**Walking humanoid robot for schools and stages**

**Who needs it**
- Dealers who supply schools, science centres and event companies. Their customers want a small white robot on two legs that walks, dances and talks among children.
- They programme it, dress it and carry it from room to room.

**What it must do**
- 21 driven axes: six in each leg, four in each arm, one at the waist. Neck, wrists and hands may be rigid.
- Turn at the waist by at least 80° each way, and raise each arm forward by at least 150°.
- Carry 0.3 kg hung on each hand.
- Run for 1.5 hours on a charge, at a mean draw of 110 W.

**Size and mass**
- At most 1.1 m tall.
- At most 17 kg with its battery, so that one adult can lift it.
- Legs at most 120 mm wide or deep above the shoe, so that stage clothes fit.

**Use and safety**
- Dry rooms, 5 to 35 °C, with dust and fluff.
- No cable outside the body. Hands that are soft when they bump a child.
- Teachers steady it by the head: 50 N sideways.
- A stop on the body that cuts the motors without software.
- Never more than 60 V DC inside.
- The battery comes out for charging on the dealers' 48 V chargers, which have XT60 plugs. Children must not reach it without a tool.

**Volume and price**
- 3,000 a year.
- Dealer price about 9,000 euros; parts and labour at most 5,000.

**How we make things**
- We are a builder of small electromechanical products. We cut no gears and wind no motors.
- Assembly is by hand. Anything that needs calibrating must be finished and tested on a bench before it goes into the robot.

**Design reasoning**

**What one leg has to hold**

Seventeen kilograms and two hung loads make 17.6 kg, or 173 N. Standing on one leg is the case that sizes the joints.

I set the hip pitch axis 264 mm above the knee and the ankle 213 mm below it. With the knee bent by 45° and the weight over the ankle, the knee lies 90 mm off the load line: 173 × 0.090 = 15.6 N m. In a squat on both legs at 90° the lever is 166 mm and each leg has half the weight: 14.3 N m.

The hip roll axes stand 99 mm from the middle. When the foot comes in under the body, hip roll holds at most 173 × 0.099 = 17.1 N m. The leg then leans by 14°, within its 20°. Hip and knee therefore need about 19 N m for minutes, and much more for steps and landings.

**One joint module in three sizes**

The price and the bench rule point to a closed module with motor, gears, encoders and driver board, built 63,000 times a year. One size for everything would be simplest, but the large motor weighs 238 g against 93 g for the small one. In eight arm joints that costs 1.2 kg.

The large module is 68 mm across and 55.6 long. Its motor gives 0.75 N m rated and 2.1 peak. One planetary stage reaches only 5.8:1, so there are two, at 28.12:1. With 90% efficiency that gives 19 N m rated and 53 peak. The medium one gives 8.9 and 25 N m, the small one 2.2 and 6.2. Motors, gear sets and bearings are bought; housings, covers and shafts are turned from aluminium.

**Bearings where there is room for a second one**

Each joint can hang on one strong output bearing, or the next link can fork round the module and run on an idler behind it. Hip roll and knee are forked. Output bearing and idler stand 66.5 mm apart, so 53 N m of tilt puts 0.8 kN on an idler rated at 2.3 kN static. The two bearings weigh 44 g; one heavy bearing weighs 160 g and needs a 75 mm nose.

Hip pitch can't be forked. Its two modules lie end to end across the pelvis with 17.8 mm between their boards, and an idler's axle would need 23.7 mm on each. These two take the heavy crossed-roller bearing, rated at 276 N m of tilt, about five times the roll drive's peak. Waist, hip yaw and shoulder pitch follow the same rule. Arm yaw keeps a light bearing alone, as the elbow's peak tilts it with only 6 N m.

**An ankle worked from the shin**

A medium module on the ankle's pitch axis would hold the weight only 51 mm ahead of it (8.9 / 173), and its mass would swing with the foot. I put two medium modules one above the other in the shin. Their 41 mm cranks push two rods, which meet the foot 33 mm ahead of the axis and 14 mm to each side. Moving together they pitch the foot, against each other they roll it.

Near the upright stance both hold 2 × 8.9 × 33/41 = 14.3 N m of pitch, which moves the limit to 83 mm, and about 6 N m of roll. At peak it is 41 and 17. The sole reaches 109 mm ahead, so standing on the toe is for seconds.

**Metal in the legs, plastic in the arms**

The leg's load path is metal down to the sole. Pelvis carrier, thigh frames and ears, shin frames and foot plates are die-cast aluminium. At 3,000 or 6,000 of each a year the tools pay, while milling from solid would break the cost aim. Castings need draft and cored holes, so only seats, faces and screw holes are machined. The brackets between two modules have flanges of 3.5 to 5.8 mm in tight corners. They are investment-cast in 42CrMo4, whose stiffness is about three times that of aluminium.

The arms see 6 N m, so their glass-filled nylon shells are also their structure. The same bracket and covers serve shoulder and elbow, four times a robot. Fists are solid silicone, shoes TPU on rubber soles. The covers round the hip, thigh and knee drives are of the arms' nylon, the visor is polycarbonate, and the other covers are PC-ABS.

**A sheet-steel box for the torso**

A cast torso would need one more large tool. A frame of 3 mm S355, laser-cut and bent three times, needs none. Open at the back it would twist, so a brace is welded across its foot and cheeks.

The neck post is of the same sheet. At worst the 50 N act at the crown, 170 mm above the frame's top edge, where the blade is 21 mm wide across its lean: 8.5 N m on a modulus of 31 mm³ is about 270 MPa, and S355 yields at 355.

**Power, braking and leads**

Thirteen lithium cells give 48 V and 3.5 Ah, or 168 Wh; the task needs 110 × 1.5 = 165 Wh. Full, they stand at 54.6 V. Braking joints would lift that, so above 55 V a chopper burns the energy in a 3.9 ohm resistor, which takes 14 A. The controller holds all braking to that current.

One large joint at 53 N m and 12 rad/s delivers 640 W, or 13 A before losses. A leg may draw 15 A for half a second, so at best one large joint at a time gets full torque at full speed.

In each limb a chain of short leads runs from driver to driver through the hollow joints. Both legs' leads pass the waist, where about 52 mm lie free between a rubber grip and a grommet. A quarter turn twists that by 1,700° a metre, so the wires are fine-stranded and lie loose there.

**From bench to battery**

Modules are built and calibrated first. Hip pitch and waist modules go into the pelvis carrier, each held by six radial screws, so they come out again for repair. Torso frame, shoulders, boards, chest, back and head follow, then each leg and arm from the body outward. The pelvis shells close last, before the battery. Its door has two screws in brass inserts, as it opens at every charge.

**Against the brief**

- Height: met, 978 mm.
- Leg width and depth: met, 104 mm at the knee.
- Mass: missed. The links add up to an estimated 18.4 kg. With the hung loads, hip roll then holds 18.5 N m of its 19. At least 1.4 kg, and what larger cells add, must come out before release, first from the steel torso frame; where the rest comes out has to be worked out.
- Axes: met, 21.
- Travel: met, 90° each way at the waist and 170° at the shoulder. The life of the twisted leads is to be tested.
- Hung load: to be tested. At full stretch it takes 0.84 N m of the shoulder's 2.2, and an arm of about 1.2 kg uses most of the rest.
- Push on the head: the post holds; its screws and the head shells are to be tested.
- Run time: missed, as only a new pack has enough, with 3 Wh to spare. A loss of 2% uses that up, so the pack needs larger cells before release; their size has to be worked out, with a larger bay and more mass. The run time is then to be tested, also with an aged pack.
- 60 V: met on paper; fast stops are to be tested.
- Dry, dusty rooms: to be tested. The rolling bearings are sealed, but fluff can reach the fan through the torso's vents. The limbs have no fan, so rated torque is for minutes, and 35 °C is to be tested too.
- No outside cable, and a battery behind screws: met. The pack takes an XT60 plug.
- Soft hands: to be tested.
- Stop: met, by a latching button on the back. There are no brakes, which saves cost and mass, and with open windings the robot would drop. So each leg driver is to short its motor's windings without software when the supply goes: a capacitor on the board is to hold the bridge's three lower transistors on until the legs have sunk. This circuit has still to be designed, and its capacitor sized. The legs are meant to sink slowly, but the robot can still tip and must be held; whether someone always can is an open question to the buyer. A stop by radio lets it crouch first. The sinking, and tipping in mid-step, are to be tested.
- Cost: not costed. Parts and labour have to be added up against the 5,000 euros before release, the 21 modules first. Shared modules, cast frames, a sheet torso and common arm parts serve it.

The three changes due before release aren't in the model yet: it still has the full mass, with the steel torso frame as it is, the present cells and bay, and leg drivers that don't short their windings.

One more trade-off: the hips are wider than the shoulders, so the arms hang about 12° out.

design.py (build123d, millimetres) builds the pieces and their assembly, and ends with product, the parts list, where each made piece names the folder of its shop programs. Part 1 of 4:

FILE: design.py
"""A child-sized biped with 21 driven axes: six in each leg, four in each arm, one at the waist."""

import math
from bisect import bisect
from dataclasses import dataclass, field, replace
from functools import cache
from itertools import accumulate

from build123d import *


# ---------------------------------------------------------------- links
# A link's frame lies on its joint: x to the robot's left, y to its back, z up.
HIP_X, HIP_DROP = 99, 65  # hip roll axis from the middle of the hip pitch axis
THIGH, LOWER_THIGH, SHIN, ANKLE = 118, 81, 213, 51  # roll axis, yaw seam, knee, ankle, floor
WAIST = 96  # waist seam above the hip pitch axis
SHOULDER_X, SHOULDER_Z = 95, 166  # shoulder roll axis from the waist seam
UPPER_ARM, ARM_LINK, FOREARM = 98, 40, 118  # roll axis, yaw seam, elbow, wrist

PELVIS_AT, PELVIS_YAW, PELVIS_PITCH, PELVIS_ROLL = (-2, 22), -4, -2, 6
WAIST_YAW, RIGHT_KNEE = -41, 14
HIP_PITCH, HIP_ROLL, HIP_YAW = {1: -5, -1: 17}, {1: 5, -1: -3}, {1: 35, -1: 25}
ARM_POSE = {1: (15, 76, 36, 109), -1: (-17, 41, 77, 120)}  # pitch, roll, yaw, elbow

# ---------------------------------------------------------------- outer form
# Rows of a half shell: place along it, its two edges across, height over the parting, fullness (2 is an ellipse).
WALL, THIN_WALL, GAP = 2.2, 1.8, 0.5
DRAFT = 1.5  # every shell leans in from its parting
GROOVE_WIDTH, GROOVE_DEPTH = 1.0, 0.5
TORSO_ROWS = [  # z, half width, depth of chest, depth of back, fullness
    (0.8, 47, 47, 47, 2), (5, 53.5, 56, 57, 2.1), (14, 59, 64, 65, 2.3), (40, 63, 70, 70, 2.6), (85, 66, 73, 73, 2.8), (130, 66, 74, 71, 3),
    (165, 65, 68, 63, 3.3), (186, 63, 57, 52, 3.4), (197, 57, 46, 43, 3), (203, 42, 35, 36, 2.3), (208, 29, 27, 32, 2)]
CHEST_ROWS = [(z, -w, w, chest, n) for z, w, chest, back, n in TORSO_ROWS]
BACK_ROWS = [(z, -w, w, back, n) for z, w, chest, back, n in TORSO_ROWS]
VENT_FIRST, VENT_STEP, VENT_COUNT, VENT_SIZE, VENT_SLANT = (49, 42.5), (7.5, 1.5), 5, (7, 2.4), 38  # the right row is the left one mirrored
FLANK_VENT, RIM_NOTCH = (95, 54, 60), (7, 3.5)  # a slot in each flank of the back: height, and from and to across; and the notch in the chest's lower rim
LIGHT_Z, LIGHT_SIZE, LIGHT_SEAT = 191, (10, 34), 41  # the status light on the breast
HEAD_ROWS = [
    (208.5, -31.5, 26.5, 28.5, 2), (213, -30, 23, 25, 2), (218, -30, 24, 23.5, 2), (222, -31, 42, 24, 2.2), (226, -32, 72, 26, 2.4), (236, -36, 90, 34, 2.5),
    (255, -45, 98, 44, 2.5), (280, -57, 100, 49.5, 2.5), (300, -62, 98, 50.5, 2.5), (322, -56, 90, 47, 2.5), (339, -40, 80, 38, 2.5), (349, -16, 68, 26, 2.4),
    (353, 8, 56, 14, 2.2), (354, 22, 46, 6, 2)]
NAPE_SEAM = [(226, 46), (240, 31), (262, 24), (281, 13), (293, -4), (299, -26), (302, -70)]
HEAD_SCREWS = [(219, -2), (272, -8)]
FACE_AT, FACE_TILT, FACE_DRAFT = (0, -44, 289), 7, 0.7  # middle of the visor's rim, which leans back
VISOR_ROWS = [(-62, -6, 6, 4, 2), (-60, -14, 14, 7.5, 2), (-53, -27, 27, 14, 2.1), (-35, -40, 40, 21, 2.2), (-10, -46, 46, 26, 2.3), (12, -47, 47, 27, 2.3),
              (34, -43, 43, 23, 2.2), (50, -33, 33, 16, 2.1), (59, -18, 18, 8.5, 2), (61.5, -6, 6, 4, 2)]
CAMERA_X, CAMERA_SLOT, CAMERA_FLOOR, MIC_Y = 12, (22, 62), 16, 21
PELVIS_HALF, HIP_DISC_R = 44.5, 44
PELVIS_ROWS = [(-45, -66, 66, 6, 4), (-42, -66, 66, 18.5, 4), (-32, -66, 66, 34, 4), (-16, -66, 66, 43, 4), (0, -66, 66, 46, 4), (18, -60, 60, 46, 3.3),
               (32, -52, 52, 46, 2.7), (44, -47, 47, 46, 2.2), (58, -46, 46, 46, 2), (WAIST - 2.5, -46, 46, 46, 2)]
PELVIS_SCREWS, PELVIS_PAD, PELVIS_SCALLOP = [(z, y) for z in (-26.5, 26.5) for y in (-34, 34)], 31, 5
HIP_ROWS = [(45.5, -44, 44, 44, 2), (52, -48, 44, 43.5, 2.1), (62, -61, 43, 42.3, 2.6), (76, -77, 39, 38.5, 3.4), (90, -82, 30, 36.5, 3.6), (100, -82, 17, 36, 3.8),
            (109, -82, -4, 36, 4), (120, -80, -27, 35, 4), (129, -72, -48, 30, 4)]
HIP_SCREWS, HIP_SEAM, HIP_BAND = [(82, 24), (96.5, -2)], [(60, -7), (72, -8.5), (83, -10.5), (92, -21)], 51.5
HIP_FACET = (95.5, 25)  # the flat on the hip's outer flank: from the middle of the pitch axis, and its lean
BARREL_R, BARREL_HALF, EAR_R, EAR_IN, EAR_HALF = 37.5, 37.5, 37, 38.5, 51  # hip roll and knee
THIGH_ROWS = [(-THIGH + GAP, -35.5, 35.5, 35.5, 2), (-95, -35.5, 35.5, 38, 2.1), (-65, -36, 36, 43.5, 2.6), (-35, -36.5, 36.5, 49.5, 4), (-15, -37, 37, EAR_HALF, 6),
              (EAR_R, -37, 37, EAR_HALF, 7)]
THIGH_FORK, HIP_CAP_D = -28, 56
THIGH_SLOT, KNEE_SLOT, HIP_SLOT = (-54, 8, 3), (16, 2, 5), (103, 2, 1.5)  # in the seams: place along the limb, length, and depth in each half
THIGH_SCREWS, THIGH_RIB = [(-49.5, -9), (-49.5, 9)], -88  # from behind
KNEE_ROWS = [(10, -28, 34, 35, 4), (30, -20.5, 37, 36.5, 4), (46, -19, 37, 36.5, 3.6), (59, -19, 36.5, 36, 3), (69, -22.5, 36, 35.5, 2.4), (76, -29, 35.5, 35.5, 2.1),
             (LOWER_THIGH - GAP, -33.5, 35.5, 35.5, 2)]
KNEE_SCREWS, KNEE_TIES = [(57, -4), (57, 11)], [(42, 25), (60, 24)]
SHIN_SEAM, KNEE_CAP_R, KNEE_HALF = 10, 35, 52  # the seam between shin and calf lies behind the axis
SHIN_ROWS = [(-SHIN - 6, -28.5, 28.5, 50, 4.5), (-180, -32.3, 32.3, 54, 5.2), (-150, -35.5, 35.5, 58, 5.4), (-110, -38.5, 38.5, 61, 5.2), (-78, -41.5, 41.5, 62.5, 5),
             (-46, -45.5, 45.5, 62, 5), (-20, -48.5, 48.5, 61, 5.2), (-4, -49.5, 49.5, 60, 5.6), (10, -50, 50, 55.5, 6.5), (20, -50, 50, 46, 7), (28, -50, 50, 37, 7)]
CALF_ROWS = [(-188, -31.5, 31.5, 27, 4), (-180, -32.3, 32.3, 32, 4), (-150, -35.5, 35.5, 41, 4), (-110, -38.5, 38.5, 38, 4), (-78, -41.5, 41.5, 27, 5), (-62, -43.5, 43.5, 22.5, 5),
             (-47.5, -45.3, 45.3, 9, 5)]
COLLAR_RIM, COLLAR_SEAM, ANKLE_OPENING = 8, [(-47, -5), (-44, 28, 18), (-20, 48, 18), (-19, 80)], [(-151, 80), (-152, 50), (-222, 20)]
# Along the shin, ahead of its axis; the pair at 180 stands clear of the lower ankle module, and the cuff's seam and screw follow it
SHIN_SCREWS = {"collar": [(-41, 2.5), (-41, -5)], "shin": [(-51.5, 19), (-112, -3), (-180, -3), (-193, -3), (-SHIN, 0)], "calf": [(-111, -17), (-179, -17)]}
CUFF_SEAM, COLLAR_SLOT = -186, (20, 1.2)  # the slot lies in the collar's seam, at the front
ARM_R, ARM_HALF, ARM_EAR_R, ARM_EAR_IN, ARM_EAR_HALF = 26.7, 26.7, 25, 27.3, 33  # shoulder roll and elbow
ARM_NECK_ROWS = [(8, -23, 23, 26, 4), (22, -26, 26, 26.2, 3), (ARM_LINK - GAP, -26.5, 26.5, 26.5, 2)]
UPPER_ARM_ROWS = [(-UPPER_ARM + GAP, -26.8, 26.8, 26.8, 2), (-76, -27, 27, 28, 2.1), (-56, -27, 27, 30.5, 2.8), (-36, -27, 27, 32.5, 4.6), (-15, -25.5, 25.5, ARM_EAR_HALF, 7),
                  (ARM_EAR_R, -25, 25, ARM_EAR_HALF, 8)]
FOREARM_ROWS = [(-FOREARM, -16.5, 16.5, 15.5, 2), (-98, -19, 19, 20, 2.1), (-72, -23, 23, 27, 2.8), (-50, -26, 26, 31.5, 4.4), (-20, -25.5, 25.5, ARM_EAR_HALF, 7),
                (ARM_EAR_R, -25, 25, ARM_EAR_HALF, 8)]
ARM_TIES, UPPER_ARM_SCREWS = [(29, -16), (29, 16)], [(-40, -15), (-40, 15)]
FOREARM_SCREWS = {True: (-53, 10), False: (-53, -9)}  # from the driven half, and from the idling one
FOREARM_SEAM, ARM_CAP_D, TONGUE, WRIST_SCREWS = -58, 36, (12, 22, 4), [(6.5, -6.5), (6.5, 6.5)]
ELBOW_ARCH = (-25, 16)  # the forearm's opening behind the elbow: its crown, and its corners' radius
LAPPET, LAPPET_SCREWS, LAPPET_SEAT = (21, 23, 1.8), [(-15.5, -6.5), (-15.5, 6.5)], 19  # the fist's tab over the back of the forearm
FINGER_GROOVES, KNUCKLES = (-12, 0, 12), 37
SOLE, TOE, HEEL = 19, 108, 71
SHOE_ROWS = [(-HEEL, -7, 7, 14, 2), (-HEEL + 2.5, -16, 16, 30, 2.3), (-60, -27, 27, 48, 2.8), (-43, -33, 33, 58, 3.5), (-10, -35.5, 35.5, 57, 4), (25, -37.5, 37.5, 49, 3.2),
             (57, -38, 38, 37, 2.5), (85, -33, 33, 25, 2.3), (101, -21, 21, 14, 2.1), (TOE - 1.5, -12, 12, 8, 2), (TOE, -6, 6, 5, 2)]
SHOE_TOPLINE = [(-85, 37), (-56, 35), (-28, 27), (20, 27), (54, 30), (62, 60)]
SOLE_ROWS = [(-HEEL - 1.5, -7, 7, 11, 3), (-HEEL + 1, -17, 17, 17, 5), (-60, -28.5, 28.5, 21, 7), (-43, -34, 34, 21, 8), (-10, -36.5, 36.5, 21, 8), (25, -38.5, 38.5, 21, 8),
             (57, -39.5, 39.5, 21, 8), (85, -34.5, 34.5, 21, 7), (102, -22, 22, 20, 5), (TOE, -13, 13, 16, 4), (TOE + 1.5, -6, 6, 11, 3)]
# The fist, from the wrist round the knuckles to the finger tips: along the arm, toward the palm, half thickness, width to the thumb's side and to the other.
FIST_PATH = [(0, 0, 15.5, 16.5, 16.5), (9, -0.5, 15, 17.5, 17.5), (20, -6, 12, 22, 22), (33, -12, 9, 25, 25), (45, -9, 8.5, 25.5, 25), (51, 2, 8, 25, 24),
             (49, 14, 7.5, 24, 23), (42, 22, 7, 23, 21), (35, 25, 5.5, 21, 19), (32, 26, 2.5, 17, 15)]
THUMB_PATH = [(9, 3, 8, 12, 9), (16, 6, 9, 20, 12), (23, 9, 9, 24, 12), (30, 9, 7.5, 22, 10), (34, 8, 3, 17, 6)]  # lies on the palm without an undercut


# ---------------------------------------------------------------- joint modules
@dataclass(frozen=True)
class Drive:
    """One size of joint module. Its output face is z = 0."""
    name: str
    od: float
    hub: float  # bore of the output bearing
    proud: float  # of the output, over the housing's face
    gears: float
    stack: float
    winding: float
    stator_bore: float
    rotor_bore: float
    output_screws: tuple  # thread, count, circle, first angle
    mount_screws: tuple
    pin: float
    teeth: tuple  # of the ring gear, in which both stages run, and of the second stage's sun
    torque: tuple  # of the motor, rated and peak, N m
    grip: float  # a cast bracket's flange on this output
    mouths: tuple  # of the board's two bus sockets, from the axis
    nose: tuple = ()  # a heavy output bearing that goes in from the front, for a joint that has no idler
    backing: float = 0  # the housing's shoulder behind that bearing

    core = property(lambda s: next(d for d in DRIVES if d.od == s.od))  # the size whose motor, shaft, covers and board it has
    sleeved = property(lambda s: s in (HIP, YAW))
    ratio = property(lambda s: round((1 + s.teeth[0] / SUN_TEETH) * (1 + s.teeth[0] / s.teeth[1]), 2))
    rollers = property(lambda s: s.nose or (s.hub, s.spigot, ROLLER_WIDTH))
    nose_od = property(lambda s: s.nose[1] + 2 * NOSE_WALL)
    front = property(lambda s: -s.proud)
    bearing_front = property(lambda s: s.front + (NIP if s.nose else -LIP))
    bearing_back = property(lambda s: s.bearing_front - s.rollers[2])
    gear_front = property(lambda s: s.bearing_back - s.backing)
    gear_back = property(lambda s: s.gear_front - s.gears)
    key_z = property(lambda s: s.gear_front - s.gears / 2)
    stack_front = property(lambda s: s.gear_back - WEB - GAP - s.winding)
    stack_back = property(lambda s: s.stack_front - s.stack)
    cover_front = property(lambda s: s.stack_back - s.winding - GAP)
    back = property(lambda s: s.cover_front - 2)
    board_seat = property(lambda s: s.cover_front - WEB - ENCODER_ROOM)
    end = property(lambda s: s.board_seat - BOARD)
    stator_od = property(lambda s: s.od - 8)
    lead_r = property(lambda s: s.stator_od / 2 - 3.3)
    shield_od = property(lambda s: s.od - 10.5)
    spigot = property(lambda s: s.hub + 11)
    ring_od = property(lambda s: s.od - 13)
    hub_face = property(lambda s: s.bearing_front - NIP)
    shoulder = property(lambda s: s.hub + (s.rollers[1] - s.hub) // 3)  # of flange and carrier, on the bearing's inner ring
    sun_front = property(lambda s: s.gear_back + s.gears / 2 - GAP)


LIP, ROLLER_WIDTH, WEB, ENCODER_ROOM, BOARD = 1.5, 5, 1.5, 3, 1.6
NIP = 0.2  # hub and pocket are so much shorter than the output bearing, so that both its rings are clamped
KEY_D, KEY_LENGTH, LONG_KEY, KEYWAY, KEY_PLAY, CAGE = 5, 7, 10, 1, 0.08, 1.2  # the long key also stands in a slot of its sleeve
GEAR_MODULE, SUN_TEETH, SUN_SHANK = 0.4, 26, (9.5, 5.5)
TUBE_OD, TUBE_BORE, SHAFT_BORE, SHAFT_COLLAR = 7, 6.5, 7.6, 11.5
ROTOR_BEARING, LEG_IDLER = (10, 15, 4), (20, 32, 7)  # ISO 15: 6700, and 6804 with a static rating of 2.3 kN
HIP_BEARING, YAW_BEARING, SHOULDER_BEARING = (40, 65, 10), (30, 55, 10), (20, 36, 8)  # crossed rollers, static ratings 10.6, 8.4 and 3.1 kN, or 276, 170 and 43 N m of tilt
ANKLE_BUSH, BUSH_FLANGE, END_PLAY = (8, 10, 4.5), (15, 1), 0.05  # ISO 3547, in H7 seats
BEARING_HUB, PRESS, BOND, SEAT_FIT, SLIDE = 3.3, 0.03, 0.04, 0.01, 0.02
SHRINK_FIT = 0.0008  # of a ring gear's diameter: it drops into a housing at 80 C, which it then swells by 0.025 at most
SLEEVE_PLAY, SLEEVE_LEAD_IN = 0.06, (0.8, 2)
NYLON_PLAY = 0.08  # round an arm's idler, for the glue in its seat and for the swelling of its stub
JOURNAL, ROTOR_SEAT = ROTOR_BEARING[0] + 0.004, ROTOR_BEARING[1] + SEAT_FIT  # k5, and G6, in which the outer rings slide
SPRING_SEAT, SPRING_FITTED, SPRING_BITE = 5.2, 0.5, 0.1  # the rotor's wave washer: its seat over the board, its height, and how far its crests are drawn into their seats
NOSE_WALL, NOSE_BACK, RETAINER, SHOULDER_DOWEL = 5, 16.5, 2, (3, 8)
# Rubber grips a lead at both ends of a cable tube: a sleeve in the tube bush, and a grommet in the link on the output.
GRIP_BORES, GRIP_SEAT, GRIP_FLANGE, GRIP_REACH, GROMMET_HEAD = {"Arm": 2, "Leg": 3, "Waist": 4.3}, 1.5, (7.5, 0.7), 2, 3
# Encoder rings: bore, outside, underside and top over the board, and the radius of the chip that reads each.
# The rotor's has twenty poles, whose field has died away at the output's chip.
OUTPUT_RING, ROTOR_RING = (TUBE_OD, 12, 0.5, 2.5, 7.8), (26, 30, 1.5, 2.5, 15.2)
PHASE_ANGLES, THERMISTOR_ANGLES, COVER_ANGLES, SIDE_ANGLES = (165, 180, 195), (300, 315), (90, 210, 330), range(30, 360, 60)
LARGE = Drive("Large", 68, 40, 4.5, 15, 15, 3, 42, 33, (4, 6, 30, 0), (3, 6, 60, 30), 4, (124, 32), (0.75, 2.1), 5.8, (17, 17))
MEDIUM = Drive("Medium", 58, 30, 4.5, 10, 14, 2.5, 35, 26, (3, 6, 22, 0), (3, 4, 50, 45), 3, (100, 26), (0.42, 1.2), 4.5, (17, 14))
SMALL = Drive("Small", 48, 20, 3.5, 7, 12, 2, 27, 20, (2.5, 4, 14.5, 45), (2.5, 4, 40, 45), 2, (76, 26), (0.16, 0.45), 3.5, (15, 12))
HIP = replace(LARGE, name="Hip", proud=4.2, mount_screws=(2.5, 8, 70, 22.5), nose=HIP_BEARING, backing=1)  # hip pitch
YAW = replace(MEDIUM, name="Yaw", proud=4.2, mount_screws=(2.5, 6, 60, 0), nose=YAW_BEARING, backing=1)  # waist and hip yaw
SHOULDER = replace(SMALL, name="Shoulder", proud=3.7, mount_screws=(2.5, 8, 42, 22.5), nose=SHOULDER_BEARING, backing=1.5)  # shoulder pitch; the torso's cheek is its retainer
DRIVES, GEAR_EFFICIENCY = (LARGE, MEDIUM, SMALL, HIP, YAW, SHOULDER), 0.9

# ---------------------------------------------------------------- frame
LEG_OUTPUT, ARM_OUTPUT = 33, 24.5  # a forked joint's output face from the limb's middle
LEG_CROWN, ARM_CROWN, KNEE_PAD = 33.5, 24, 25.5  # outer faces of the brackets, from the limb's middle
HIP_OUTPUT, WAIST_OUTPUT, CARRIER_WALL = 68.5, 100, 3
CARRIER_HALF, CARRIER_TOP = HIP_OUTPUT - NOSE_BACK, WAIST_OUTPUT - NOSE_BACK
# The idler cup of hip roll and knee: its floor's outside from the limb's middle, that floor, its screws' seat over the board, and the collar of its stub.
CUP_TOP, CUP_FLOOR, CUP_SEAT, CUP_COLLAR, CUP_SCREWS = 35.1, 3.3, 10, 23, (2.5, 3, 42, 60)
IDLER_BOSS = (LEG_IDLER[1] + 6, EAR_IN + LEG_IDLER[2] + 1.5)  # on a cast ear: across, and its end from the limb's middle
THIGH_SLEEVE, THIGH_EAR_R, THIGH_WINDOW = (NOSE_BACK - THIGH, -70), 28, (-57, -42, -14, 14)
THIGH_FRAME_ROWS = [(-75, -32.7, 32.7, 32.7, 2), (-66, -32.7, 32.7, 35, 2.15), (-52, -32.5, 32.5, 39.5, 2.7), (-40, -32.3, 32.3, 41.8, 3.6), (-28, -32, 32, 42, 5)]
THIGH_POSTS, POST_END, EAR_FOOT = [(x, y) for x in (-37, -52.5) for y in (-27.5, 27.5)], 16, 5  # the rear ear stands on them, so far behind the thigh's middle
THIGH_SEATS, THIGH_SEAT = [(-79, -9), (-79, 9)], 32.5  # where the back half is screwed to the frame
EAR_FLOOR, CLAMP_PLATE, LIMITER = 2.2, 1, (2.7, 3.8)  # the arms' moulded ears, and the steel sleeves in them
PLATE, SHIN_PLATE_IN, FRAME_RING_R = 4, 20, 33
ANKLE_DRIVES = {-1: (-79, 0), 1: (-145, -9)}  # by the side of their cranks: along the shin, ahead of its axis
SHIN_SPACERS, KNEE_CAP_PEGS, SHIN_EAR_R, SHIN_LEAD_Y = [(-110, -31), (-178, 8)], (3, 3, 51, 0), 30, 9
HOOK_HALF, BARB, HOOK_REBATE = 3, 0.5, 1.7  # the caps' snap hooks
CRANK, CRANK_REST, ROD_X, ROD_FOOT, BALL_WIDTH, ROD_END, ROD_THREAD = 41, 12, 14, (33, -4), 13, 22, 9
CROSS_R, CROSS_HALF, CROSS_SHOULDER, FOOT_PLATE, FOOT_FLOOR = 14.5, 10, 17, (-58, 82, 25), -6
SHEET, WEB_Y, BRACE_Y, FRAME_TOP, FRAME_FOOT = 3, -28, 21, 184, 23  # the back faces of web and brace
BRACE_TOP, BRACE_FOOT, CHEEK_WINDOW, BACK_SCREWS = 128, 26, (-15, 9, 48, 128), [(z, x) for z in (45, 120) for x in (-47, 47)]
SHOULDER_OUTPUT = SHOULDER_X - ARM_LINK
FRAME_HALF, FRAME_BASE = SHOULDER_OUTPUT + SHOULDER.bearing_front, WAIST_OUTPUT - WAIST
CHEST_SCREWS = [(z, k * x) for z, x in ((21, 25), (138.5, 41)) for k in (-1, 1)]
BOARD_SIZE, BOARD_Z, BOARD_POSTS, BOARD_LIFT, BOARD_ROOM = (76, 100), 86, [(x, z) for x in (-31, 31) for z in (43, 129)], 6, 25
COMPUTER_SIZE, COMPUTER_Z, COMPUTER_POSTS = (72, 56), 104, [(x, z) for x in (-29, 29) for z in (80, 118)]
SPEAKER_Z, SPEAKER_D, NECK_SCREWS = 46, 36, [(11, 166), (11, 178)]
WEB_WINDOW = (-22, 22, 139, 157)
RESISTOR_AT, RESISTOR_SIZE, RESISTOR_LUG, RESISTOR_SCREWS = (-23, 168), (50, 16, 15), 2.5, [(k * 19.85, k * 10.7) for k in (-1, 1)]
BAY, BAY_FLOOR, BAY_LEDGE, DOOR, DOOR_SCREWS = (35, 137, 38), WEB_Y + BOARD_LIFT + BOARD + BOARD_ROOM, 50, (20, 152, 41), [(25, 0), (147, 0)]
PACK_DEPTH, SOCKET_Z, SOCKET_SIZE, SOCKET_FLANGE, SOCKET_SCREWS = 53, 104, (8.2, 16), (16, 34, 3), [(0, -12.5), (0, 12.5)]  # XT60E panel socket
SWITCH_Z, SWITCH_D, SWITCH_SEAT, SWITCH_DEPTH, SUNK = 171, 12, 56, 23, 0.2  # countersunk heads under the pack and in the sleeves lie SUNK below the face

# ISO metric threads: pitch, clearance hole.
THREADS = {2: (0.4, 2.2), 2.5: (0.45, 2.9), 3: (0.5, 3.4), 4: (0.7, 4.5), 5: (0.8, 5.5), 12: (0.75, 12.2)}
HEADS = {"Cap": {2: (3.8, 2), 3: (5.5, 3), 4: (7, 4)}, "Button": {2.5: (4.7, 1.4), 3: (5.7, 1.65), 4: (7.6, 2.2), 5: (9.5, 2.75)},
         "Sunk": {2.5: (5.6, 1.55), 3: (6.72, 1.86), 4: (8.96, 2.48)}, "Tapping": {2.2: (4.2, 1.8), 2.9: (5.5, 2.4), 3.5: (6.6, 2.9)}}  # ISO 4762, 7380, 10642, 7049
COMPUTER_SOCKETS = {"link": (-14, 28), "light": (0, 28), "camera": (14, 28), "fan": (-20, -28), "speaker": (20, -28)}
SINK, FAN, FAN_SCREWS = 12, 7, [(-12, -12), (12, 12)]
MAIN_SOCKETS = {"battery": (24, -14), "switch": (-3, 42), "left leg": (-10, -44), "right leg": (10, -44), "left arm": (-12, 31), "right arm": (12, 29), "link": (16, 49),
                "brake": (-23.5, 38)}


# ================================================================ sculpted bodies
def slope(degrees=DRAFT):
    return math.tan(math.radians(degrees))


def barrel_end(row, depth):
    """Rows that close a limb round a joint's axis."""
    x, y0, y1, high, n = row
    turns = [math.radians(a) for a in (0, 12, 24, 36, 48, 58, 67, 75, 83)]
    return [(x - depth + depth * math.sin(t), y0 * math.cos(t), y1 * math.cos(t), high * (1 - math.sin(t) ** n) ** (1 / n), n - (n - 3) * math.sin(t) ** 4) for t in turns]


def even(rows, count):
    """Rows at even steps, on curves that pass through the given ones and never overshoot them."""
    steps = [math.hypot(b[0] - a[0], max(abs(v - u) for u, v in zip(a[1:4], b[1:4]))) for a, b in zip(rows, rows[1:])]
    rates = [[(v - u) / h for u, v in zip(a, b)] for a, b, h in zip(rows, rows[1:], steps)]
    slopes = [rates[0], *([2 * p * q / (p + q) if p * q > 0 else 0 for p, q in zip(a, b)] for a, b in zip(rates, rates[1:])), rates[-1]]
    out = []
    for i in range(count):
        s, k = i * sum(steps) / (count - 1), 0
        while k < len(steps) - 1 and s > steps[k]:
            s, k = s - steps[k], k + 1
        t, h = s / steps[k], steps[k]
        out.append([(1 + 2 * t) * (1 - t) ** 2 * a + t * (1 - t) ** 2 * h * p + t * t * (3 - 2 * t) * b + t * t * (t - 1) * h * q
                    for a, b, p, q in zip(rows[k], rows[k + 1], slopes[k], slopes[k + 1])])
    return out


def arch(x, y0, y1, high, n, lean, spans=18):
    """Evenly spaced points of one section, from 1 below the parting over the crown."""
    y, half, fine = (y0 + y1) / 2, (y1 - y0) / 2, []
    lean = min(lean * high, 0.5 * half)
    for k in range(181):
        c, s = math.cos(math.radians(k)), math.sin(math.radians(k))
        r = (abs(c) ** n + abs(s) ** n) ** (-1 / n)
        fine.append((x, y + (half - lean * r * s) * r * c, (high + 1) * r * s - 1))
    run = [0, *accumulate(math.dist(a, b) for a, b in zip(fine, fine[1:]))]
    spots = [(bisect(run, s := run[-1] * k / spans) - 1, s) for k in range(1, spans)]
    inner = [Vector(fine[i]) + (Vector(fine[i + 1]) - Vector(fine[i])) * ((s - run[i]) / (run[i + 1] - run[i])) for i, s in spots]
    return [Vector(fine[0]), *inner, Vector(fine[-1])]


def body(rows, wall=0.0, shut=(False, False), barrel=0, count=22):
    """Half a limb along x, over the parting z = 0 and a little through it, with draft. With wall: the room inside it, which runs out at an end that isn't shut."""
    rows = even(rows[:-1] + barrel_end(rows[-1], barrel) if barrel else rows, count)
    near = lambda items, k: (items[max(k - 1, 0)], items[min(k + 1, len(items) - 1)])
    steep = lambda a, b: min(math.hypot(1, max(abs(b[1] - a[1]), abs(b[2] - a[2])) / (b[0] - a[0])), 2.5)
    grid = [arch(*row, slope() * steep(*near(rows, k))) for k, row in enumerate(rows)]
    first, last = rows[0][0], rows[-1][0]
    if wall:
        low, high = first + (wall if shut[0] else -0.7), last - (wall if shut[1] or barrel else -0.7)
        inside = []
        for i, line in enumerate(grid):
            before, after = near(grid, i)
            points = [p + (after[j] - before[j]).cross(near(line, j)[1] - near(line, j)[0]).normalized() * wall for j, p in enumerate(line)]
            place = lambda p: low if i == 0 else high if i == count - 1 else min(max(p.X, low + 0.3 * i), high - 0.3 * (count - 1 - i))
            inside.append([Vector(place(p), p.Y, max(p.Z, -1.2) if 0 < j < len(line) - 1 else -1.5) for j, p in enumerate(points)])
        grid = inside
    sections = []
    for row, line in zip(rows, grid):
        tilt = slope(1) * (first + last - 2 * row[0]) / (last - first)  # draft on both end faces
        points = [p + Vector(tilt * p.Z, 0, 0) for p in line]
        sections.append(Wire([Edge.make_spline(points, parameters=list(range(len(points)))), Edge.make_line(points[-1], points[0])]))
    return Solid.make_loft(sections)


def finger(path, count=20):
    """A soft, rounded limb of the fist along a path in the plane z = 0."""
    rows, sections = even(path, count), []
    for _ in range(2):
        rows = [rows[0], *([(a + 2 * b + c) / 4 for a, b, c in zip(*rows[k:k + 3])] for k in range(count - 2)), rows[-1]]
    for k, (x, y, half, up, down) in enumerate(rows):
        a, b = rows[max(k - 1, 0)], rows[min(k + 1, count - 1)]
        across = Vector(a[1] - b[1], b[0] - a[0], 0).normalized() if k else Vector(0, 1, 0)
        n, points = min(max(1.3 * up / half, 2), 3.4), []
        for j in range(20):
            c, s = math.cos(j * math.pi / 10 + 0.5), math.sin(j * math.pi / 10 + 0.5)
            r = (abs(c) ** n + abs(s) ** n) ** (-1 / n)
            points.append(Vector(x, y, r * s * (up if s > 0 else down)) + across * (r * c * half))
        sections.append(Wire([Edge.make_spline(points, periodic=True, parameters=list(range(21)))]))
    return Solid.make_loft(sections)


def turned(*points, at=(0, 0)):
    """A solid of revolution about z through (radius, z) points."""
    face = Face(Wire.make_polygon([(r, 0, z) for r, z in points]))
    return Solid.revolve(face, 360, Axis.Z).moved(Pos(*at) * Rot(0, 0, 37))


def cone(d, z0, z1, at=(0, 0), draft=1.0):
    """A drafted round: d across at z0, wider toward z1 (narrower with a negative draft)."""
    return turned((0, z0), (d / 2, z0), (d / 2 + abs(z1 - z0) * slope(draft), z1), (0, z1), at=at)


def outline(points, r=0.0, z=0.0):
    """A closed outline with rounded corners; a point's third number is its own radius."""
    face = Face(Wire.make_polygon([(p[0], p[1], z) for p in points]))
    for p in points:
        if radius := p[2] if len(p) > 2 else r:
            face = face.fillet_2d(radius, [face.vertices().sort_by_distance((p[0], p[1], z))[0]])
    return face


def wedge(points, z0, z1, r=0.0, draft=DRAFT):
    """A drafted prism: the outline at z0, narrower toward z1 (wider with a negative draft)."""
    face = outline(points, r, z0)
    face = face if face.normal_at().Z * (z1 - z0) > 0 else -face
    if not draft:
        return Solid.extrude(face, (0, 0, z1 - z0))
    shift, turn = abs(z1 - z0) * slope(draft), math.copysign(1, sum(a[0] * b[1] - a[1] * b[0] for a, b in zip(points, [*points[1:], points[0]])))
    far = []
    for a, p, b in zip([points[-1], *points], points, [*points[1:], points[0]]):
        u, v = Vector(p[0] - a[0], p[1] - a[1]).normalized(), Vector(b[0] - p[0], b[1] - p[1]).normalized()
        move = Vector(-u.Y - v.Y, u.X + v.X) * (turn * shift / (1 + u.dot(v)))
        radius = p[2] if len(p) > 2 else r
        far.append((p[0] + move.X, p[1] + move.Y, radius and max(radius - shift * math.copysign(1, turn * u.cross(v).Z), 0.3)))
    return Solid.make_loft([outline(points, r, z0).outer_wire(), outline(far, 0, z1).outer_wire()], ruled=True)


def rectangle(x0, x1, y0, y1):
    return [(x0, y0), (x1, y0), (x1, y1), (x0, y1)]


def block(x0, x1, y0, y1, z0, z1):
    return Solid.make_box(x1 - x0, y1 - y0, z1 - z0, Plane((x0, y0, z0)))


def drum(r, half, edge, z0=-1.0, at=(0, 0)):
    """Half a joint's barrel, with draft and a rounded edge."""
    face = outline([(0, z0), (r + (half - edge - z0) * slope(0.7), z0), (r - edge * slope(0.7), half, edge), (0, half)])
    return Solid.revolve(Plane.XZ * face, 360, Axis.Z).moved(Pos(*at) * Rot(0, 0, 200))


def one(shape):
    """The result of a boolean as one shape."""
    solids = shape.solids()
    return solids[0] if len(solids) == 1 else Compound(list(solids))


def joined(*solids):
    return one(solids[0].fuse(*solids[1:])) if len(solids) > 1 else solids[0]


def facing(origin, x, z):
    return Location(Plane(origin, x, z))


ALONG_X, ALONG_Y = Rot(0, 90, 0), Rot(-90, 0, 0)  # turn z into x, and into y
OVER = Rot(180, 0, 0)
# How a half shell's own axes lie in its link.
FRONTAL = Location(Plane((0, 0, 0), (0, 0, 1), (0, -1, 0)))  # along z, drawn off to the front
SIDEWAYS = Location(Plane((0, 0, 0), (0, 0, 1), (1, 0, 0)))  # along z, drawn off to the left; its y is forward
FOOTWISE = Pos(0, 0, SOLE - ANKLE) * Rot(0, 0, -90)  # along the foot, drawn off upward
FACE = Pos(*FACE_AT) * Rot(-FACE_TILT, 0, 0) * FRONTAL
SHINWISE = Pos(0, SHIN_SEAM, 0) * FRONTAL
# How the modules that sit in sleeves lie in pelvis and thigh.
PELVIS_SEATS = {k: (HIP, facing((k * HIP_OUTPUT, 0, 0), (0, 1, 0), (k, 0, 0))) for k in (1, -1)} | {0: (YAW, facing((0, 0, WAIST_OUTPUT), (0, 1, 0), (0, 0, 1)))}
HIP_YAW_SEAT = facing((0, 0, -THIGH), (0, 1, 0), (0, 0, -1))


def polar(r, angle):
    return r * math.cos(math.radians(angle)), r * math.sin(math.radians(angle))


def bolt_circle(screws):
    _, count, circle, first = screws
    return [polar(circle / 2, first + 360 * k / count) for k in range(count)]


def pin_places(size):
    return [(0, k * size.output_screws[2] / 2) for k in (-1, 1)]


def ring(bore, od, z0, z1, at=(0, 0)):
    return turned((bore / 2, z0), (od / 2, z0), (od / 2, z1), (bore / 2, z1), at=at)


# ================================================================ machined features
@dataclass
class Cut:
    """A machined feature, whose tool comes down the z of its place.
    drill, ream, tap, sink (countersunk) and bore go in by depth; face, slot and spigot clear that much above their floor."""
    kind: str
    place: Location
    d: float
    depth: float
    length: float = 0  # of a slot, along its y
    cored: float = 0  # the hole that a bore starts from
    blind: bool = False  # a reamed hole that keeps the point of its drill

    def solid(self):
        r, tip = self.d / 2, math.tan(math.radians(31))
        if self.kind == "slot":
            return self.place * block(-r, r, -self.length / 2, self.length / 2, 0, self.depth)
        if self.kind == "face":
            return self.place * ring(0, self.d, 0, self.depth)
        if self.kind == "spigot":
            return self.place * ring(self.d, self.d + 4, 0, self.depth)
        if self.kind == "bore":
            return self.place * ring(0, self.d, -self.depth, 1)
        if self.kind == "ream":
            core, deep = round(self.d - 0.2, 1) / 2, self.depth + 0.6
            return self.place * turned((0, 1), (r, 1), (r, -self.depth), *([(core, -self.depth), (core, -deep), (0, -deep - core * tip)] if self.blind else [(0, -self.depth)]))
        if self.kind == "tap":
            core, deep = r - THREADS[self.d][0] / 2, self.depth + 2 * THREADS[self.d][0]
            return self.place * turned((0, 1), (r, 1), (r, -self.depth), (core, -self.depth), (core, -deep), (0, -deep - core * tip))
        if self.kind == "sink":
            top, r = HEADS["Sunk"][self.d][0] / 2, THREADS[self.d][1] / 2
            return self.place * turned((0, 0.4), (top + 0.4, 0.4), (r, r - top), (r, -self.depth), (0, -self.depth))
        return self.place * turned((0, 1), (r, 1), (r, -self.depth), (0, -self.depth - r * tip))

    def mirrored(self, plane):
        at = Plane(self.place)
        return replace(self, place=Location(Plane(*(reflected(v, plane) for v in (at.origin, at.x_dir, at.z_dir)))))


def reflected(v, plane):
    return v - plane.z_dir * 2 * v.dot(plane.z_dir)


def holes(kind, face, places, d, depth):
    return [Cut(kind, face * Pos(*p), d, depth) for p in places]


def locating_holes(size, face, depth):
    """What a link needs on a module's output beside its screw holes: two dowel holes, and the way for the cable."""
    return [*holes("ream", face, pin_places(size), size.pin + 0.05, depth), Cut("drill", face, cable_hole(size), depth)]


def output_holes(size, face, depth):
    return holes("drill", face, bolt_circle(size.output_screws), THREADS[size.output_screws[0]][1], depth) + locating_holes(size, face, depth)


def cable_hole(size):
    return 8.5 if size.core is SMALL else 12


# ================================================================ joint modules
@dataclass
class Turning:
    """A turned piece: outside and bore as (diameter, z) from the top down; a third number chamfers that corner."""
    outside: list
    bore: list
    cuts: list = field(default_factory=list)

    def profile(self):
        corners = self.outside + (self.bore[::-1] or [(0, self.outside[-1][1]), (0, self.outside[0][1])])
        spots, lines = [Vector(c[0] / 2, c[1]) for c in corners], ([], [])
        for k, (corner, p) in enumerate(zip(corners, spots)):
            ends = [p + (q - p).normalized() * corner[2] for q in (spots[k - 1], spots[(k + 1) % len(spots)])] if len(corner) > 2 else [p]
            lines[k >= len(self.outside)].extend((round(e.X, 4), round(e.Y, 4)) for e in ends)
        return lines[0], lines[1][::-1]

    def part(self):
        outside, bore = self.profile()
        with BuildPart() as piece:
            with BuildSketch(Plane.XZ.rotated((0, 0, 20))):
                Polygon(*bore, *outside[::-1], align=None)
            revolve(axis=Axis.Z)
            if self.cuts:
                add([cut.solid() for cut in self.cuts], mode=Mode.SUBTRACT)
        return piece.part


def cover_screws(size):
    return [polar(size.od / 2 - 2, a) for a in (SIDE_ANGLES if size.core is LARGE else COVER_ANGLES)]


def phase_leads(size):
    return [polar(size.lead_r, a) for a in PHASE_ANGLES]


def thermistor_leads(size):
    """The motors of legs and waist have a thermistor in their winding."""
    return [] if size is SMALL else [polar(size.lead_r, a) for a in THERMISTOR_ANGLES]


def side_screws(s, wall=0.0):
    """Six screws round the gear case hold a module that sits in a sleeve; their z points outward."""
    return [Rot(0, 0, a) * Pos(s.od / 2 + wall, 0, s.gear_back + 2) * ALONG_X for a in SIDE_ANGLES]


def shoulder_dowels():
    return [polar(SHOULDER.mount_screws[2] / 2, a) for a in (90, 270)]


def housing(s):
    body_d, seat, pocket = s.od - SLEEVE_PLAY, s.rollers[1], s.bearing_back + NIP
    if s.nose:
        lip = min(s.ring_od - 1, seat - 5)
        outside = [(s.nose_od, s.front, 0.3), (s.nose_od, -NOSE_BACK, 0.3), (body_d, -NOSE_BACK)] if s.sleeved else [(body_d, s.front, 0.3)]
        bore = [(seat, s.front, 0.3), (seat, s.bearing_back), (lip, s.bearing_back), (lip, s.gear_front), (s.ring_od, s.gear_front)]
    else:
        outside = [(s.spigot - 0.03, s.front + 2, 0.4), (s.spigot - 0.03, s.front), (body_d, s.front, 0.5)]
        bore = [(s.hub + 7, s.front + 2, 0.3), (s.hub + 7, s.bearing_front), (seat, s.bearing_front), (seat, pocket, 0.3), (s.ring_od, pocket)]
    return Turning(
        [*outside, (body_d, s.back, 0.3)],
        [*bore, (s.ring_od, s.gear_back, 0.4), (s.shield_od, s.gear_back), (s.shield_od, s.stack_front, 0.3), (s.stator_od, s.stack_front), (s.stator_od, s.back, 0.3)],
        [*holes("tap", Pos(0, 0, s.front), bolt_circle(s.mount_screws), s.mount_screws[0], 6 if s is SHOULDER else 8),
         *[Cut("ream", Pos(*p, s.front), SHOULDER_DOWEL[0] - 0.02, SHOULDER_DOWEL[1] - 2, blind=True) for p in shoulder_dowels() if s is SHOULDER],
         *[Cut("tap", Pos(*p, s.back) * OVER, 2, 6.6 if s is LARGE else 4.6) for p in cover_screws(s)],
         *[Cut("tap", at, 4, 8.5) for at in side_screws(s) if s.sleeved], Cut("ream", Pos(-s.od / 2, 0, s.key_z) * Rot(0, -90, 0), KEY_D - 0.02, 8.5)])


def retainer(s):
    """Clamps the outer ring of a heavy output bearing."""
    top, low = s.bearing_front + RETAINER, s.bearing_front
    return Turning([(s.nose_od, top, 0.3), (s.nose_od, low, 0.3)], [(s.ring_od, top, 0.3), (s.ring_od, low, 0.3)],
                   holes("drill", Pos(0, 0, top), bolt_circle(s.mount_screws), THREADS[s.mount_screws[0]][1], RETAINER + 1))


def idler_cup():
    """The idler's axle at hip roll and knee. Its skirt is piloted on the module's housing, the six cover screws hold it, and the lead comes in by a notch."""
    s, (bore, _, width) = LARGE, LEG_IDLER
    skirt, pilot, seat, top = s.back + 4, s.od, s.end - CUP_SEAT, -LEG_OUTPUT - CUP_TOP
    collar, end = 0.3 - LEG_OUTPUT - EAR_IN, -LEG_OUTPUT - EAR_IN - width - 0.8
    return Turning([(s.od + 2, skirt), (s.od + 2, seat, 0.5), (s.stator_od - 0.2, seat), (s.stator_od - 0.2, top, 0.5), (CUP_COLLAR, top), (CUP_COLLAR, collar),
                    (bore - SEAT_FIT, collar), (bore - SEAT_FIT, end, 0.8)],
                   [(pilot, skirt, 0.4), (pilot, s.end), (s.stator_od, s.end, 0.3), (s.stator_od, top + CUP_FLOOR, 2), (bore - 6, top + CUP_FLOOR, 0.5), (bore - 6, end)],
                   [Cut("face", Pos(s.od / 2 - 7, 0, s.end + 0.2) * OVER, 24, s.end - top + 1), *[Cut("drill", Pos(*p, seat) * OVER, THREADS[2][1], CUP_SEAT + 0.3) for p in cover_screws(s)],
                    *[Cut("tap", Pos(*p, top) * OVER, CUP_SCREWS[0], CUP_FLOOR + 1.5) for p in bolt_circle(CUP_SCREWS)]])


def output_flange(s):
    """Bears on the output bearing's inner ring; the link's screws pass through it into the planet carrier."""
    top, back = Pos(0, 0, 0), s.bearing_front
    return Turning(
        [(s.shoulder, 0, 0.4), (s.shoulder, back, 0.2)], [(TUBE_OD + BOND, 0, 0.3), (TUBE_OD + BOND, back, 0.3)],
        [*holes("drill", top, bolt_circle(s.output_screws), THREADS[s.output_screws[0]][1], 1 - back), *holes("ream", top, pin_places(s), s.pin, 1 - back)])


def shield(s):
    """A sliding fit, bonded: nothing squeezes its bearing seat."""
    _, od, width = ROTOR_BEARING
    end = s.gear_back - WEB - BEARING_HUB
    return Turning([(s.shield_od - SLIDE, s.gear_back, 0.3), (s.shield_od - SLIDE, s.gear_back - WEB), (od + 3, s.gear_back - WEB), (od + 3, end, 0.3)],
                   [(od - 1.5, s.gear_back), (od - 1.5, end + width), (ROTOR_SEAT, end + width), (ROTOR_SEAT, end, 0.3)])


def end_cover(s):
    """Behind the bearing's seat lie a lip for the wave washer and a recess for the encoder hub."""
    od, top, lip = ROTOR_BEARING[1], rotor_bearing_faces(s)[1], s.board_seat + SPRING_SEAT
    floor, face = s.cover_front - WEB, Pos(0, 0, s.cover_front)
    return Turning([(od + 4, top, 0.3), (od + 4, s.cover_front), (s.stator_od - 0.03, s.cover_front, 0.3), (s.stator_od - 0.03, s.back), (s.od - 0.2, s.back), (s.od - 0.2, s.board_seat)],
                   [(ROTOR_SEAT, top, 0.3), (ROTOR_SEAT, lip), (od - 2.5, lip), (od - 2.5, lip - 0.8), (od + 1, lip - 0.8), (od + 1, floor), (s.stator_od - 3, floor),
                    (s.stator_od - 3, s.back - 1, 1), (s.stator_od, s.back - 1), (s.stator_od, s.board_seat, 0.4)],
                   [*holes("drill", Pos(0, 0, s.back), cover_screws(s), THREADS[2][1], 3.5), *holes("drill", face, phase_leads(s), 2.4, 2),
                    *holes("drill", face, thermistor_leads(s), 1.5, 2)])


def rotor_bearing_faces(s):
    """The shaft's two shoulders."""
    return s.gear_back - WEB - BEARING_HUB, s.board_seat + SPRING_SEAT + SPRING_FITTED + ROTOR_BEARING[2]


def rotor_shaft(s):
    """The sun gear's shank is pressed into its front end; the rotor's inner lip stops on the front of its drum."""
    (front, back), (shank, deep), drum_d = rotor_bearing_faces(s), SUN_SHANK, s.rotor_bore - BOND
    end = s.board_seat + OUTPUT_RING[3] + 0.4
    return Turning([(SHAFT_COLLAR, front), (SHAFT_COLLAR, front - GAP), (drum_d, front - GAP, 0.3), (drum_d, back + GAP, 0.3), (SHAFT_COLLAR, back + GAP), (SHAFT_COLLAR, back),
                    (JOURNAL, back), (JOURNAL, end, 0.2)], [(shank, front, 0.3), (shank, front - deep - 0.3), (SHAFT_BORE, front - deep - 0.3), (SHAFT_BORE, end)])


def encoder_hub():
    """Stops on the rear bearing's inner ring, and carries the rotor's encoder ring out over the output's; z = 0 is the board."""
    bore, _, low, high, _ = ROTOR_RING
    top, roof, inner, shaft = SPRING_SEAT + SPRING_FITTED, OUTPUT_RING[3] + 0.4, OUTPUT_RING[1] / 2 + GAP, (JOURNAL + BOND) / 2
    raw = turned((shaft, top), (shaft + 0.8, top), (shaft + 0.85, roof + 1), (inner + 0.95, roof + 1), (inner + 1, high), ((bore - BOND) / 2, high), ((bore - BOND) / 2, low),
                 (inner + 0.05, low), (inner, roof), (shaft, roof))
    flat = block(bore / 2 - 0.6, bore, -bore, bore, 0, top)  # keeps the gate's scar off the magnet
    return Casting(one(raw.cut(flat)), one(above(low).cut(ring(0, 2 * inner + 1, 0, roof))), gate=((1, 0), low))


def make_encoder_hub():
    return encoder_hub().part()


def make_retainer(size):
    return retainer(size).part()


def make_idler_cup():
    return idler_cup().part()


def make_housing(size):
    return housing(size).part()


def make_output_flange(size):
    return output_flange(size).part()


def make_shield(size):
    return shield(size).part()


def make_end_cover(size):
    return end_cover(size).part()


def make_rotor_shaft(size):
    return rotor_shaft(size).part()


def tube_ends(s):
    """In the tube bush, and just under the output's face."""
    return s.board_seat - 0.9, -2


def make_cable_tube(size):
    """Turns with the output, keeps the cable off the rotor, and carries the output's encoder magnet."""
    low, high = tube_ends(size)
    with BuildPart() as tube:
        with BuildSketch(Plane.XY.offset(low)):
            Circle(TUBE_OD / 2)
            Circle(TUBE_BORE / 2, mode=Mode.SUBTRACT)
        extrude(amount=high - low)
    return tube.part


BOARD_HOLE, PHASE_LEAD, THERMISTOR_LEAD = 9, 1.0, 0.4
PEG_D, PEG_PITCH, PEG_BACK = 3, 4.7, 4.6  # pegs of a Molex Micro-Fit 43650 socket, behind its mouth


def tube_bush():
    """Stands still in the board, whose underside is z = 0: the cable tube's rear bearing, and the seat of the lead's grip."""
    seat, bearing, throat, rim, mouth = (BOARD_HOLE - BOND) / 2, TUBE_OD / 2 + 0.1, TUBE_BORE / 2 - 0.25, GRIP_FLANGE[0] / 2, -GRIP_SEAT - GRIP_FLANGE[1]
    section = outline([(bearing + 0.2, 0.2), (seat, 0.2), (seat, -BOARD), (seat + 0.6, -BOARD), (seat + 0.6, mouth), (rim, mouth), (rim, -GRIP_SEAT), (throat, -GRIP_SEAT),
                       (throat, -1.1), (bearing, -1.1), (bearing, 0)])
    return Casting(Solid.revolve(Plane.XZ * section, 360, Axis.Z), one(above(mouth).cut(ring(0, 2 * seat - 0.5, -5, -1.1))), gate=((0, 1), mouth))


def make_lead_grip(lead):
    """Hangs in the tube bush, clear of the turning tube, and squeezes the wires, so that no twist reaches their crimps; z = 0 is the board's underside."""
    rim, neck, bore, mouth = GRIP_FLANGE[0] - BOND, TUBE_BORE - 0.5 - BOND, GRIP_BORES[lead], -GRIP_SEAT - GRIP_FLANGE[1]
    return Turning([(neck - 0.3, GRIP_REACH), (neck, -1.1), (neck, -GRIP_SEAT), (rim, -GRIP_SEAT), (rim, mouth)],
                   [(bore, GRIP_REACH, 0.2), (bore, -0.5), (bore + 0.5, -GRIP_SEAT), (bore + 1.8, mouth)]).part()


def make_grommet(lead, size):
    """Squeezes the wires where they leave the link on a module's output; z = 0 is the underside of its head."""
    od, bore, hollow, end = cable_hole(size) + 2 * PRESS, GRIP_BORES[lead], cable_hole(size) - 3, 0.5 - SHEET
    return Turning([(od + 2, GROMMET_HEAD, 1), (od + 2, 0), (od, 0), (od, end, 0.5)], [(bore, GROMMET_HEAD, 0.4), (bore, 0.5), (hollow, -0.5), (hollow, end)]).part()


def make_tube_bush():
    return tube_bush().part()

def make_driver_board(size):
    """Its underside, with the two encoder chips, looks into the module."""
    with BuildPart() as board:
        with BuildSketch():
            Circle(size.od / 2 - 0.1)
            Circle(BOARD_HOLE / 2, mode=Mode.SUBTRACT)
            with Locations(*[(x, -y) for x, y in cover_screws(size)]):
                Circle(THREADS[2][1] / 2, mode=Mode.SUBTRACT)
            with Locations(*phase_leads(size)):
                Circle(PHASE_LEAD / 2 + 0.1, mode=Mode.SUBTRACT)
            if size is not SMALL:
                with Locations((0, size.mouths[1] + PEG_BACK)), GridLocations(PEG_PITCH, 0, 2, 1):
                    Circle(PEG_D / 2, mode=Mode.SUBTRACT)
                with Locations(*[(x, -y) for x, y in thermistor_leads(size)]):
                    Circle(THERMISTOR_LEAD / 2 + 0.1, mode=Mode.SUBTRACT)
        extrude(amount=BOARD)
    return board.part


def make_stator(s):
    inner, outer = s.stator_bore / 2 + 1, s.stator_od / 2 - 1.8
    with BuildPart() as stator:
        with BuildSketch(Plane.XY.offset(s.stack_back)):
            Circle((s.stator_od - BOND) / 2)
            Circle(s.stator_bore / 2, mode=Mode.SUBTRACT)
        extrude(amount=s.stack)
        with Locations((0, 0, s.stack_back + s.stack / 2)), PolarLocations((inner + outer) / 2, 24):
            Box(outer - inner, inner * 0.22, s.stack + 2 * s.winding)  # coils
        with BuildSketch(Plane.XY.offset(s.end - 0.6)):
            for at, d in [(p, PHASE_LEAD) for p in phase_leads(s)] + [(p, THERMISTOR_LEAD) for p in thermistor_leads(s)]:
                with Locations(at):
                    Circle(d / 2)
        extrude(amount=s.stack_back - s.end)
    return stator.part


def make_rotor(s):
    with BuildPart() as rotor:
        with BuildSketch(Plane.XY.offset(s.stack_back)):
            RegularPolygon(s.stator_bore / 2 - 0.5, 20)  # twenty magnets on a steel ring
            Circle(s.rotor_bore / 2, mode=Mode.SUBTRACT)
        extrude(amount=s.stack)
        stop = rotor_bearing_faces(s)[0] - GAP
        add(ring(s.rotor_bore - 1.2, s.rotor_bore + 1, stop, stop + 0.8))
    return rotor.part


def make_ring(bore, od, z0, z1):
    with BuildPart() as piece:
        with BuildSketch(Plane.XY.offset(z0)):
            Circle(od / 2)
            if bore:
                Circle(bore / 2, mode=Mode.SUBTRACT)
        extrude(amount=z1 - z0)
    return piece.part


def make_ring_gear(s):
    """Its flared keyway slides over the housing's key pin; shrunk in with retaining compound, until its lip clamps a light output bearing."""
    half, flare = (KEY_D + KEY_PLAY) / 2, 0.6
    with BuildPart() as gear:
        add(ring(GEAR_MODULE * s.teeth[0], s.ring_od * (1 + SHRINK_FIT), s.gear_back, s.gear_front))
        if not s.nose:
            add(ring(s.hub + 7, s.ring_od - 4, s.gear_front - 1, s.gear_front))
        flank = [(half, s.gear_back), (half, s.gear_front - 2 * flare), (half + flare, s.gear_front)]
        with BuildSketch(Plane.YZ.offset(KEYWAY - s.ring_od / 2)):
            Polygon(*flank, *[(-y, z) for y, z in flank[::-1]], align=None)
        extrude(amount=-2 * KEYWAY, mode=Mode.SUBTRACT)
    return gear.part


def make_sun_gear(s):
    """One piece with a collar, the rotor's front journal and a knurled shank."""
    (shank, deep), front = SUN_SHANK, rotor_bearing_faces(s)[0]
    collar = front + ROTOR_BEARING[2]
    return Turning([(GEAR_MODULE * SUN_TEETH, s.sun_front, 0.3), (GEAR_MODULE * SUN_TEETH, s.gear_back), (SHAFT_COLLAR, s.gear_back), (SHAFT_COLLAR, collar), (JOURNAL, collar),
                    (JOURNAL, front + 0.2), (shank + 0.06, front + 0.2), (shank + 0.06, front - deep, 0.2)], [(SHAFT_BORE, s.sun_front), (SHAFT_BORE, front - deep)]).part()


def make_planet_carrier(s):
    """Its hub sits in the output bearing, seats the cable tube, and has the link's tapped holes and two dowels."""
    outer, stage, suns = GEAR_MODULE * s.teeth[0] / 2 - 0.2, s.gears / 2, (GEAR_MODULE * s.teeth[1], GEAR_MODULE * SUN_TEETH)
    with BuildPart() as carrier:
        add([ring(TUBE_OD + BOND, s.hub + 0.01, s.bearing_back, s.hub_face), ring(TUBE_OD + BOND, s.shoulder, s.gear_front - CAGE, s.bearing_back)])
        for k, inner in enumerate((suns[0] / 2 - 0.2, suns[1] / 2 + 0.2)):
            with BuildSketch(Plane.XY.offset(s.gear_front - k * stage - CAGE)), PolarLocations((inner + outer) / 2, 3, 60 * k):
                Circle((outer - inner) / 2)
            extrude(amount=CAGE + 0.4 * k - stage)
        add([ring(SHAFT_BORE, suns[0], s.gear_front - stage, s.gear_front - CAGE), ring(suns[1] + 2, s.hub + 3, s.gear_front - stage - CAGE, s.gear_front - stage)])
        with BuildSketch(Plane.XY.offset(s.hub_face)), Locations(*bolt_circle(s.output_screws)):
            Circle(s.output_screws[0] / 2)
        extrude(amount=s.bearing_back - CAGE - s.hub_face, mode=Mode.SUBTRACT)
        with BuildSketch(Plane.XY.offset(s.bearing_back)), Locations(*pin_places(s)):
            Circle((s.pin + 0.02) / 2)
        extrude(amount=s.pin - s.bearing_back)
    return carrier.part


def make_cable_bush():
    """Keeps the wires off the metal where they leave an output."""
    bore, seat, collar = TUBE_OD / 2 - 0.5, TUBE_OD / 2, 1
    with BuildPart() as bush:
        with BuildSketch(Plane.XZ):
            Polygon((bore, -2), (seat, -2), (seat, 0), (4.1, 0), (4.1, collar), (bore + 0.7, collar), (bore, 0.3), align=None)
        revolve(axis=Axis.Z)
    return bush.part


def make_rotor_encoder_magnet():
    return make_ring(*ROTOR_RING[:4])


def make_output_encoder_magnet():
    return make_ring(TUBE_OD + BOND, *OUTPUT_RING[1:4])


def make_wave_washer():
    """Three waves, which preload the rotor's bearings."""
    strip, sections = 0.15, []
    for angle in range(0, 121, 10):
        z = (SPRING_FITTED + 2 * SPRING_BITE - strip) * math.sin(math.radians(1.5 * angle)) ** 2 - SPRING_BITE
        sections.append(Rot(0, 0, angle) * (Plane.XZ * outline(rectangle(6.3, 7.4, z, z + strip))))
    wave = Solid.make_loft([face.outer_wire() for face in sections])
    with BuildPart() as washer, PolarLocations(0, 3):
        add(wave)
    return washer.part


def make_gap_pad(s):
    """A soft strip from the bridge's transistors to the end cover; z = 0 is the board."""
    r = s.lead_r - 3.5
    sweep_angle = math.degrees(36 / r)
    with BuildPart() as pad:
        with BuildSketch(Plane.XZ.rotated((0, 0, 175 - sweep_angle / 2))), Locations((r, ENCODER_ROOM - 1)):
            Rectangle(4, 2)
        revolve(axis=Axis.Z, revolution_arc=sweep_angle)
    return pad.part


def make_outer_ring(bearing):
    bore, od, width = bearing
    return make_ring(bore + 0.325 * (od - bore) + 0.4, od, 0, width)


def make_inner_ring(bearing):
    bore, od, width = bearing
    return make_ring(bore, bore + 0.325 * (od - bore), 0, width)


# ================================================================ castings
@dataclass
class Casting:
    """A piece drawn along z: as it leaves the die, all that lies above the parting, its gate, and what is machined."""
    raw: Solid
    above: Solid
    cuts: list = field(default_factory=list)
    gate: tuple = ((0, 1), 0)  # toward which side, and the parting's height there
    slides: dict = field(default_factory=dict)
    pull: int = 1

    def part(self):
        with BuildPart() as piece:
            add(self.raw)
            for kinds in (("face", "slot"), ("bore",), ("drill", "ream", "tap", "sink")):
                if tools := [cut.solid() for cut in self.cuts if cut.kind in kinds]:
                    add(tools, mode=Mode.SUBTRACT)
        return piece.part

    def mirrored(self, plane):
        gate = reflected(Vector(*self.gate[0], self.gate[1]), plane)
        return Casting(self.raw.mirror(plane), self.above.mirror(plane), [cut.mirrored(plane) for cut in self.cuts],
                       ((gate.X, gate.Y), gate.Z), {way: s.mirror(plane) for way, s in self.slides.items()}, round(reflected(Vector(0, 0, 1), plane).Z))


STOCK, CAST_DRAFT, FAR = 0.4, 2, 400


def above(z):
    return block(-FAR, FAR, -FAR, FAR, z, FAR)


def above_line(points):
    """All above a line of (x, z) points that runs on level at both ends."""
    corners = [(-FAR, points[0][1]), *points, (FAR, points[-1][1]), (FAR, FAR), (-FAR, FAR)]
    return Plane.XZ * wedge(corners, -FAR, FAR, draft=0)


def angle_bracket(held, driver, reach, offset, top, webs, gate, cuts=()):
    """Holds one module by a ring on its face, and sits on another's output by a flange square to that, at x = reach and y = offset. Webs join the two."""
    output, crown = (ARM_OUTPUT, ARM_CROWN) if held is SMALL else (LEG_OUTPUT, LEG_CROWN)
    seat, wall, screw = output - held.proud, driver.grip, driver.output_screws[0]
    r = driver.output_screws[2] / 2 + HEADS["Sunk"][screw][0] / 2 + 1
    tall, lean = crown + r, slope(1)
    tongue = outline([(offset - r - 1, crown), (offset - r, -r, r - 0.1), (offset + r, -r, r - 0.1), (offset + r + 1, crown)])
    section = [(reach - wall + (r + 1) * lean, -r - 1), (reach + 0.3, -r - 1), (reach + 0.3 + tall * lean, crown + 1), (reach - wall - (crown + 1) * lean, crown + 1)]
    flange = Solid.extrude(Plane.YZ.offset(reach - 12) * tongue, (20, 0, 0)) & Plane.XZ * wedge(section, -FAR, FAR, draft=0)
    raw = joined(cone(held.od - 0.4, crown, seat - 2, draft=-CAST_DRAFT), one(flange), *webs).cut(top)
    raw = one(raw.cut(cone(held.od + 1.2, seat - STOCK, -40, draft=CAST_DRAFT), cone(held.spigot - 1.6, crown + 1, seat - 1, draft=3)))
    under = Pos(0, 0, seat) * OVER
    return Casting(raw, top, [
        Cut("face", under, held.od + 0.8, 2, cored=held.spigot - 2), Cut("bore", under, held.spigot, crown - seat + 0.5, cored=held.spigot - 2),
        *holes("sink", Pos(0, 0, crown), bolt_circle(held.mount_screws), held.mount_screws[0], crown - seat + 1),
        Cut("slot", Pos(reach, offset, crown - tall / 2) * ALONG_X, tall + 4, 3, 2 * r + 8), *locating_holes(driver, Pos(reach, offset, 0) * ALONG_X * Rot(0, 0, 90), wall + 0.5),
        *holes("sink", Pos(reach - wall, offset, 0) * Rot(0, -90, 0) * Rot(0, 0, 90), bolt_circle(driver.output_screws), screw, wall + 1), *cuts], gate)


def web(plan, crown, floor, r=1.0):
    """A drafted wall that hangs from a bracket's crown down to the underside of floor."""
    return one(wedge(plan, crown, -20, r, 1) & floor)
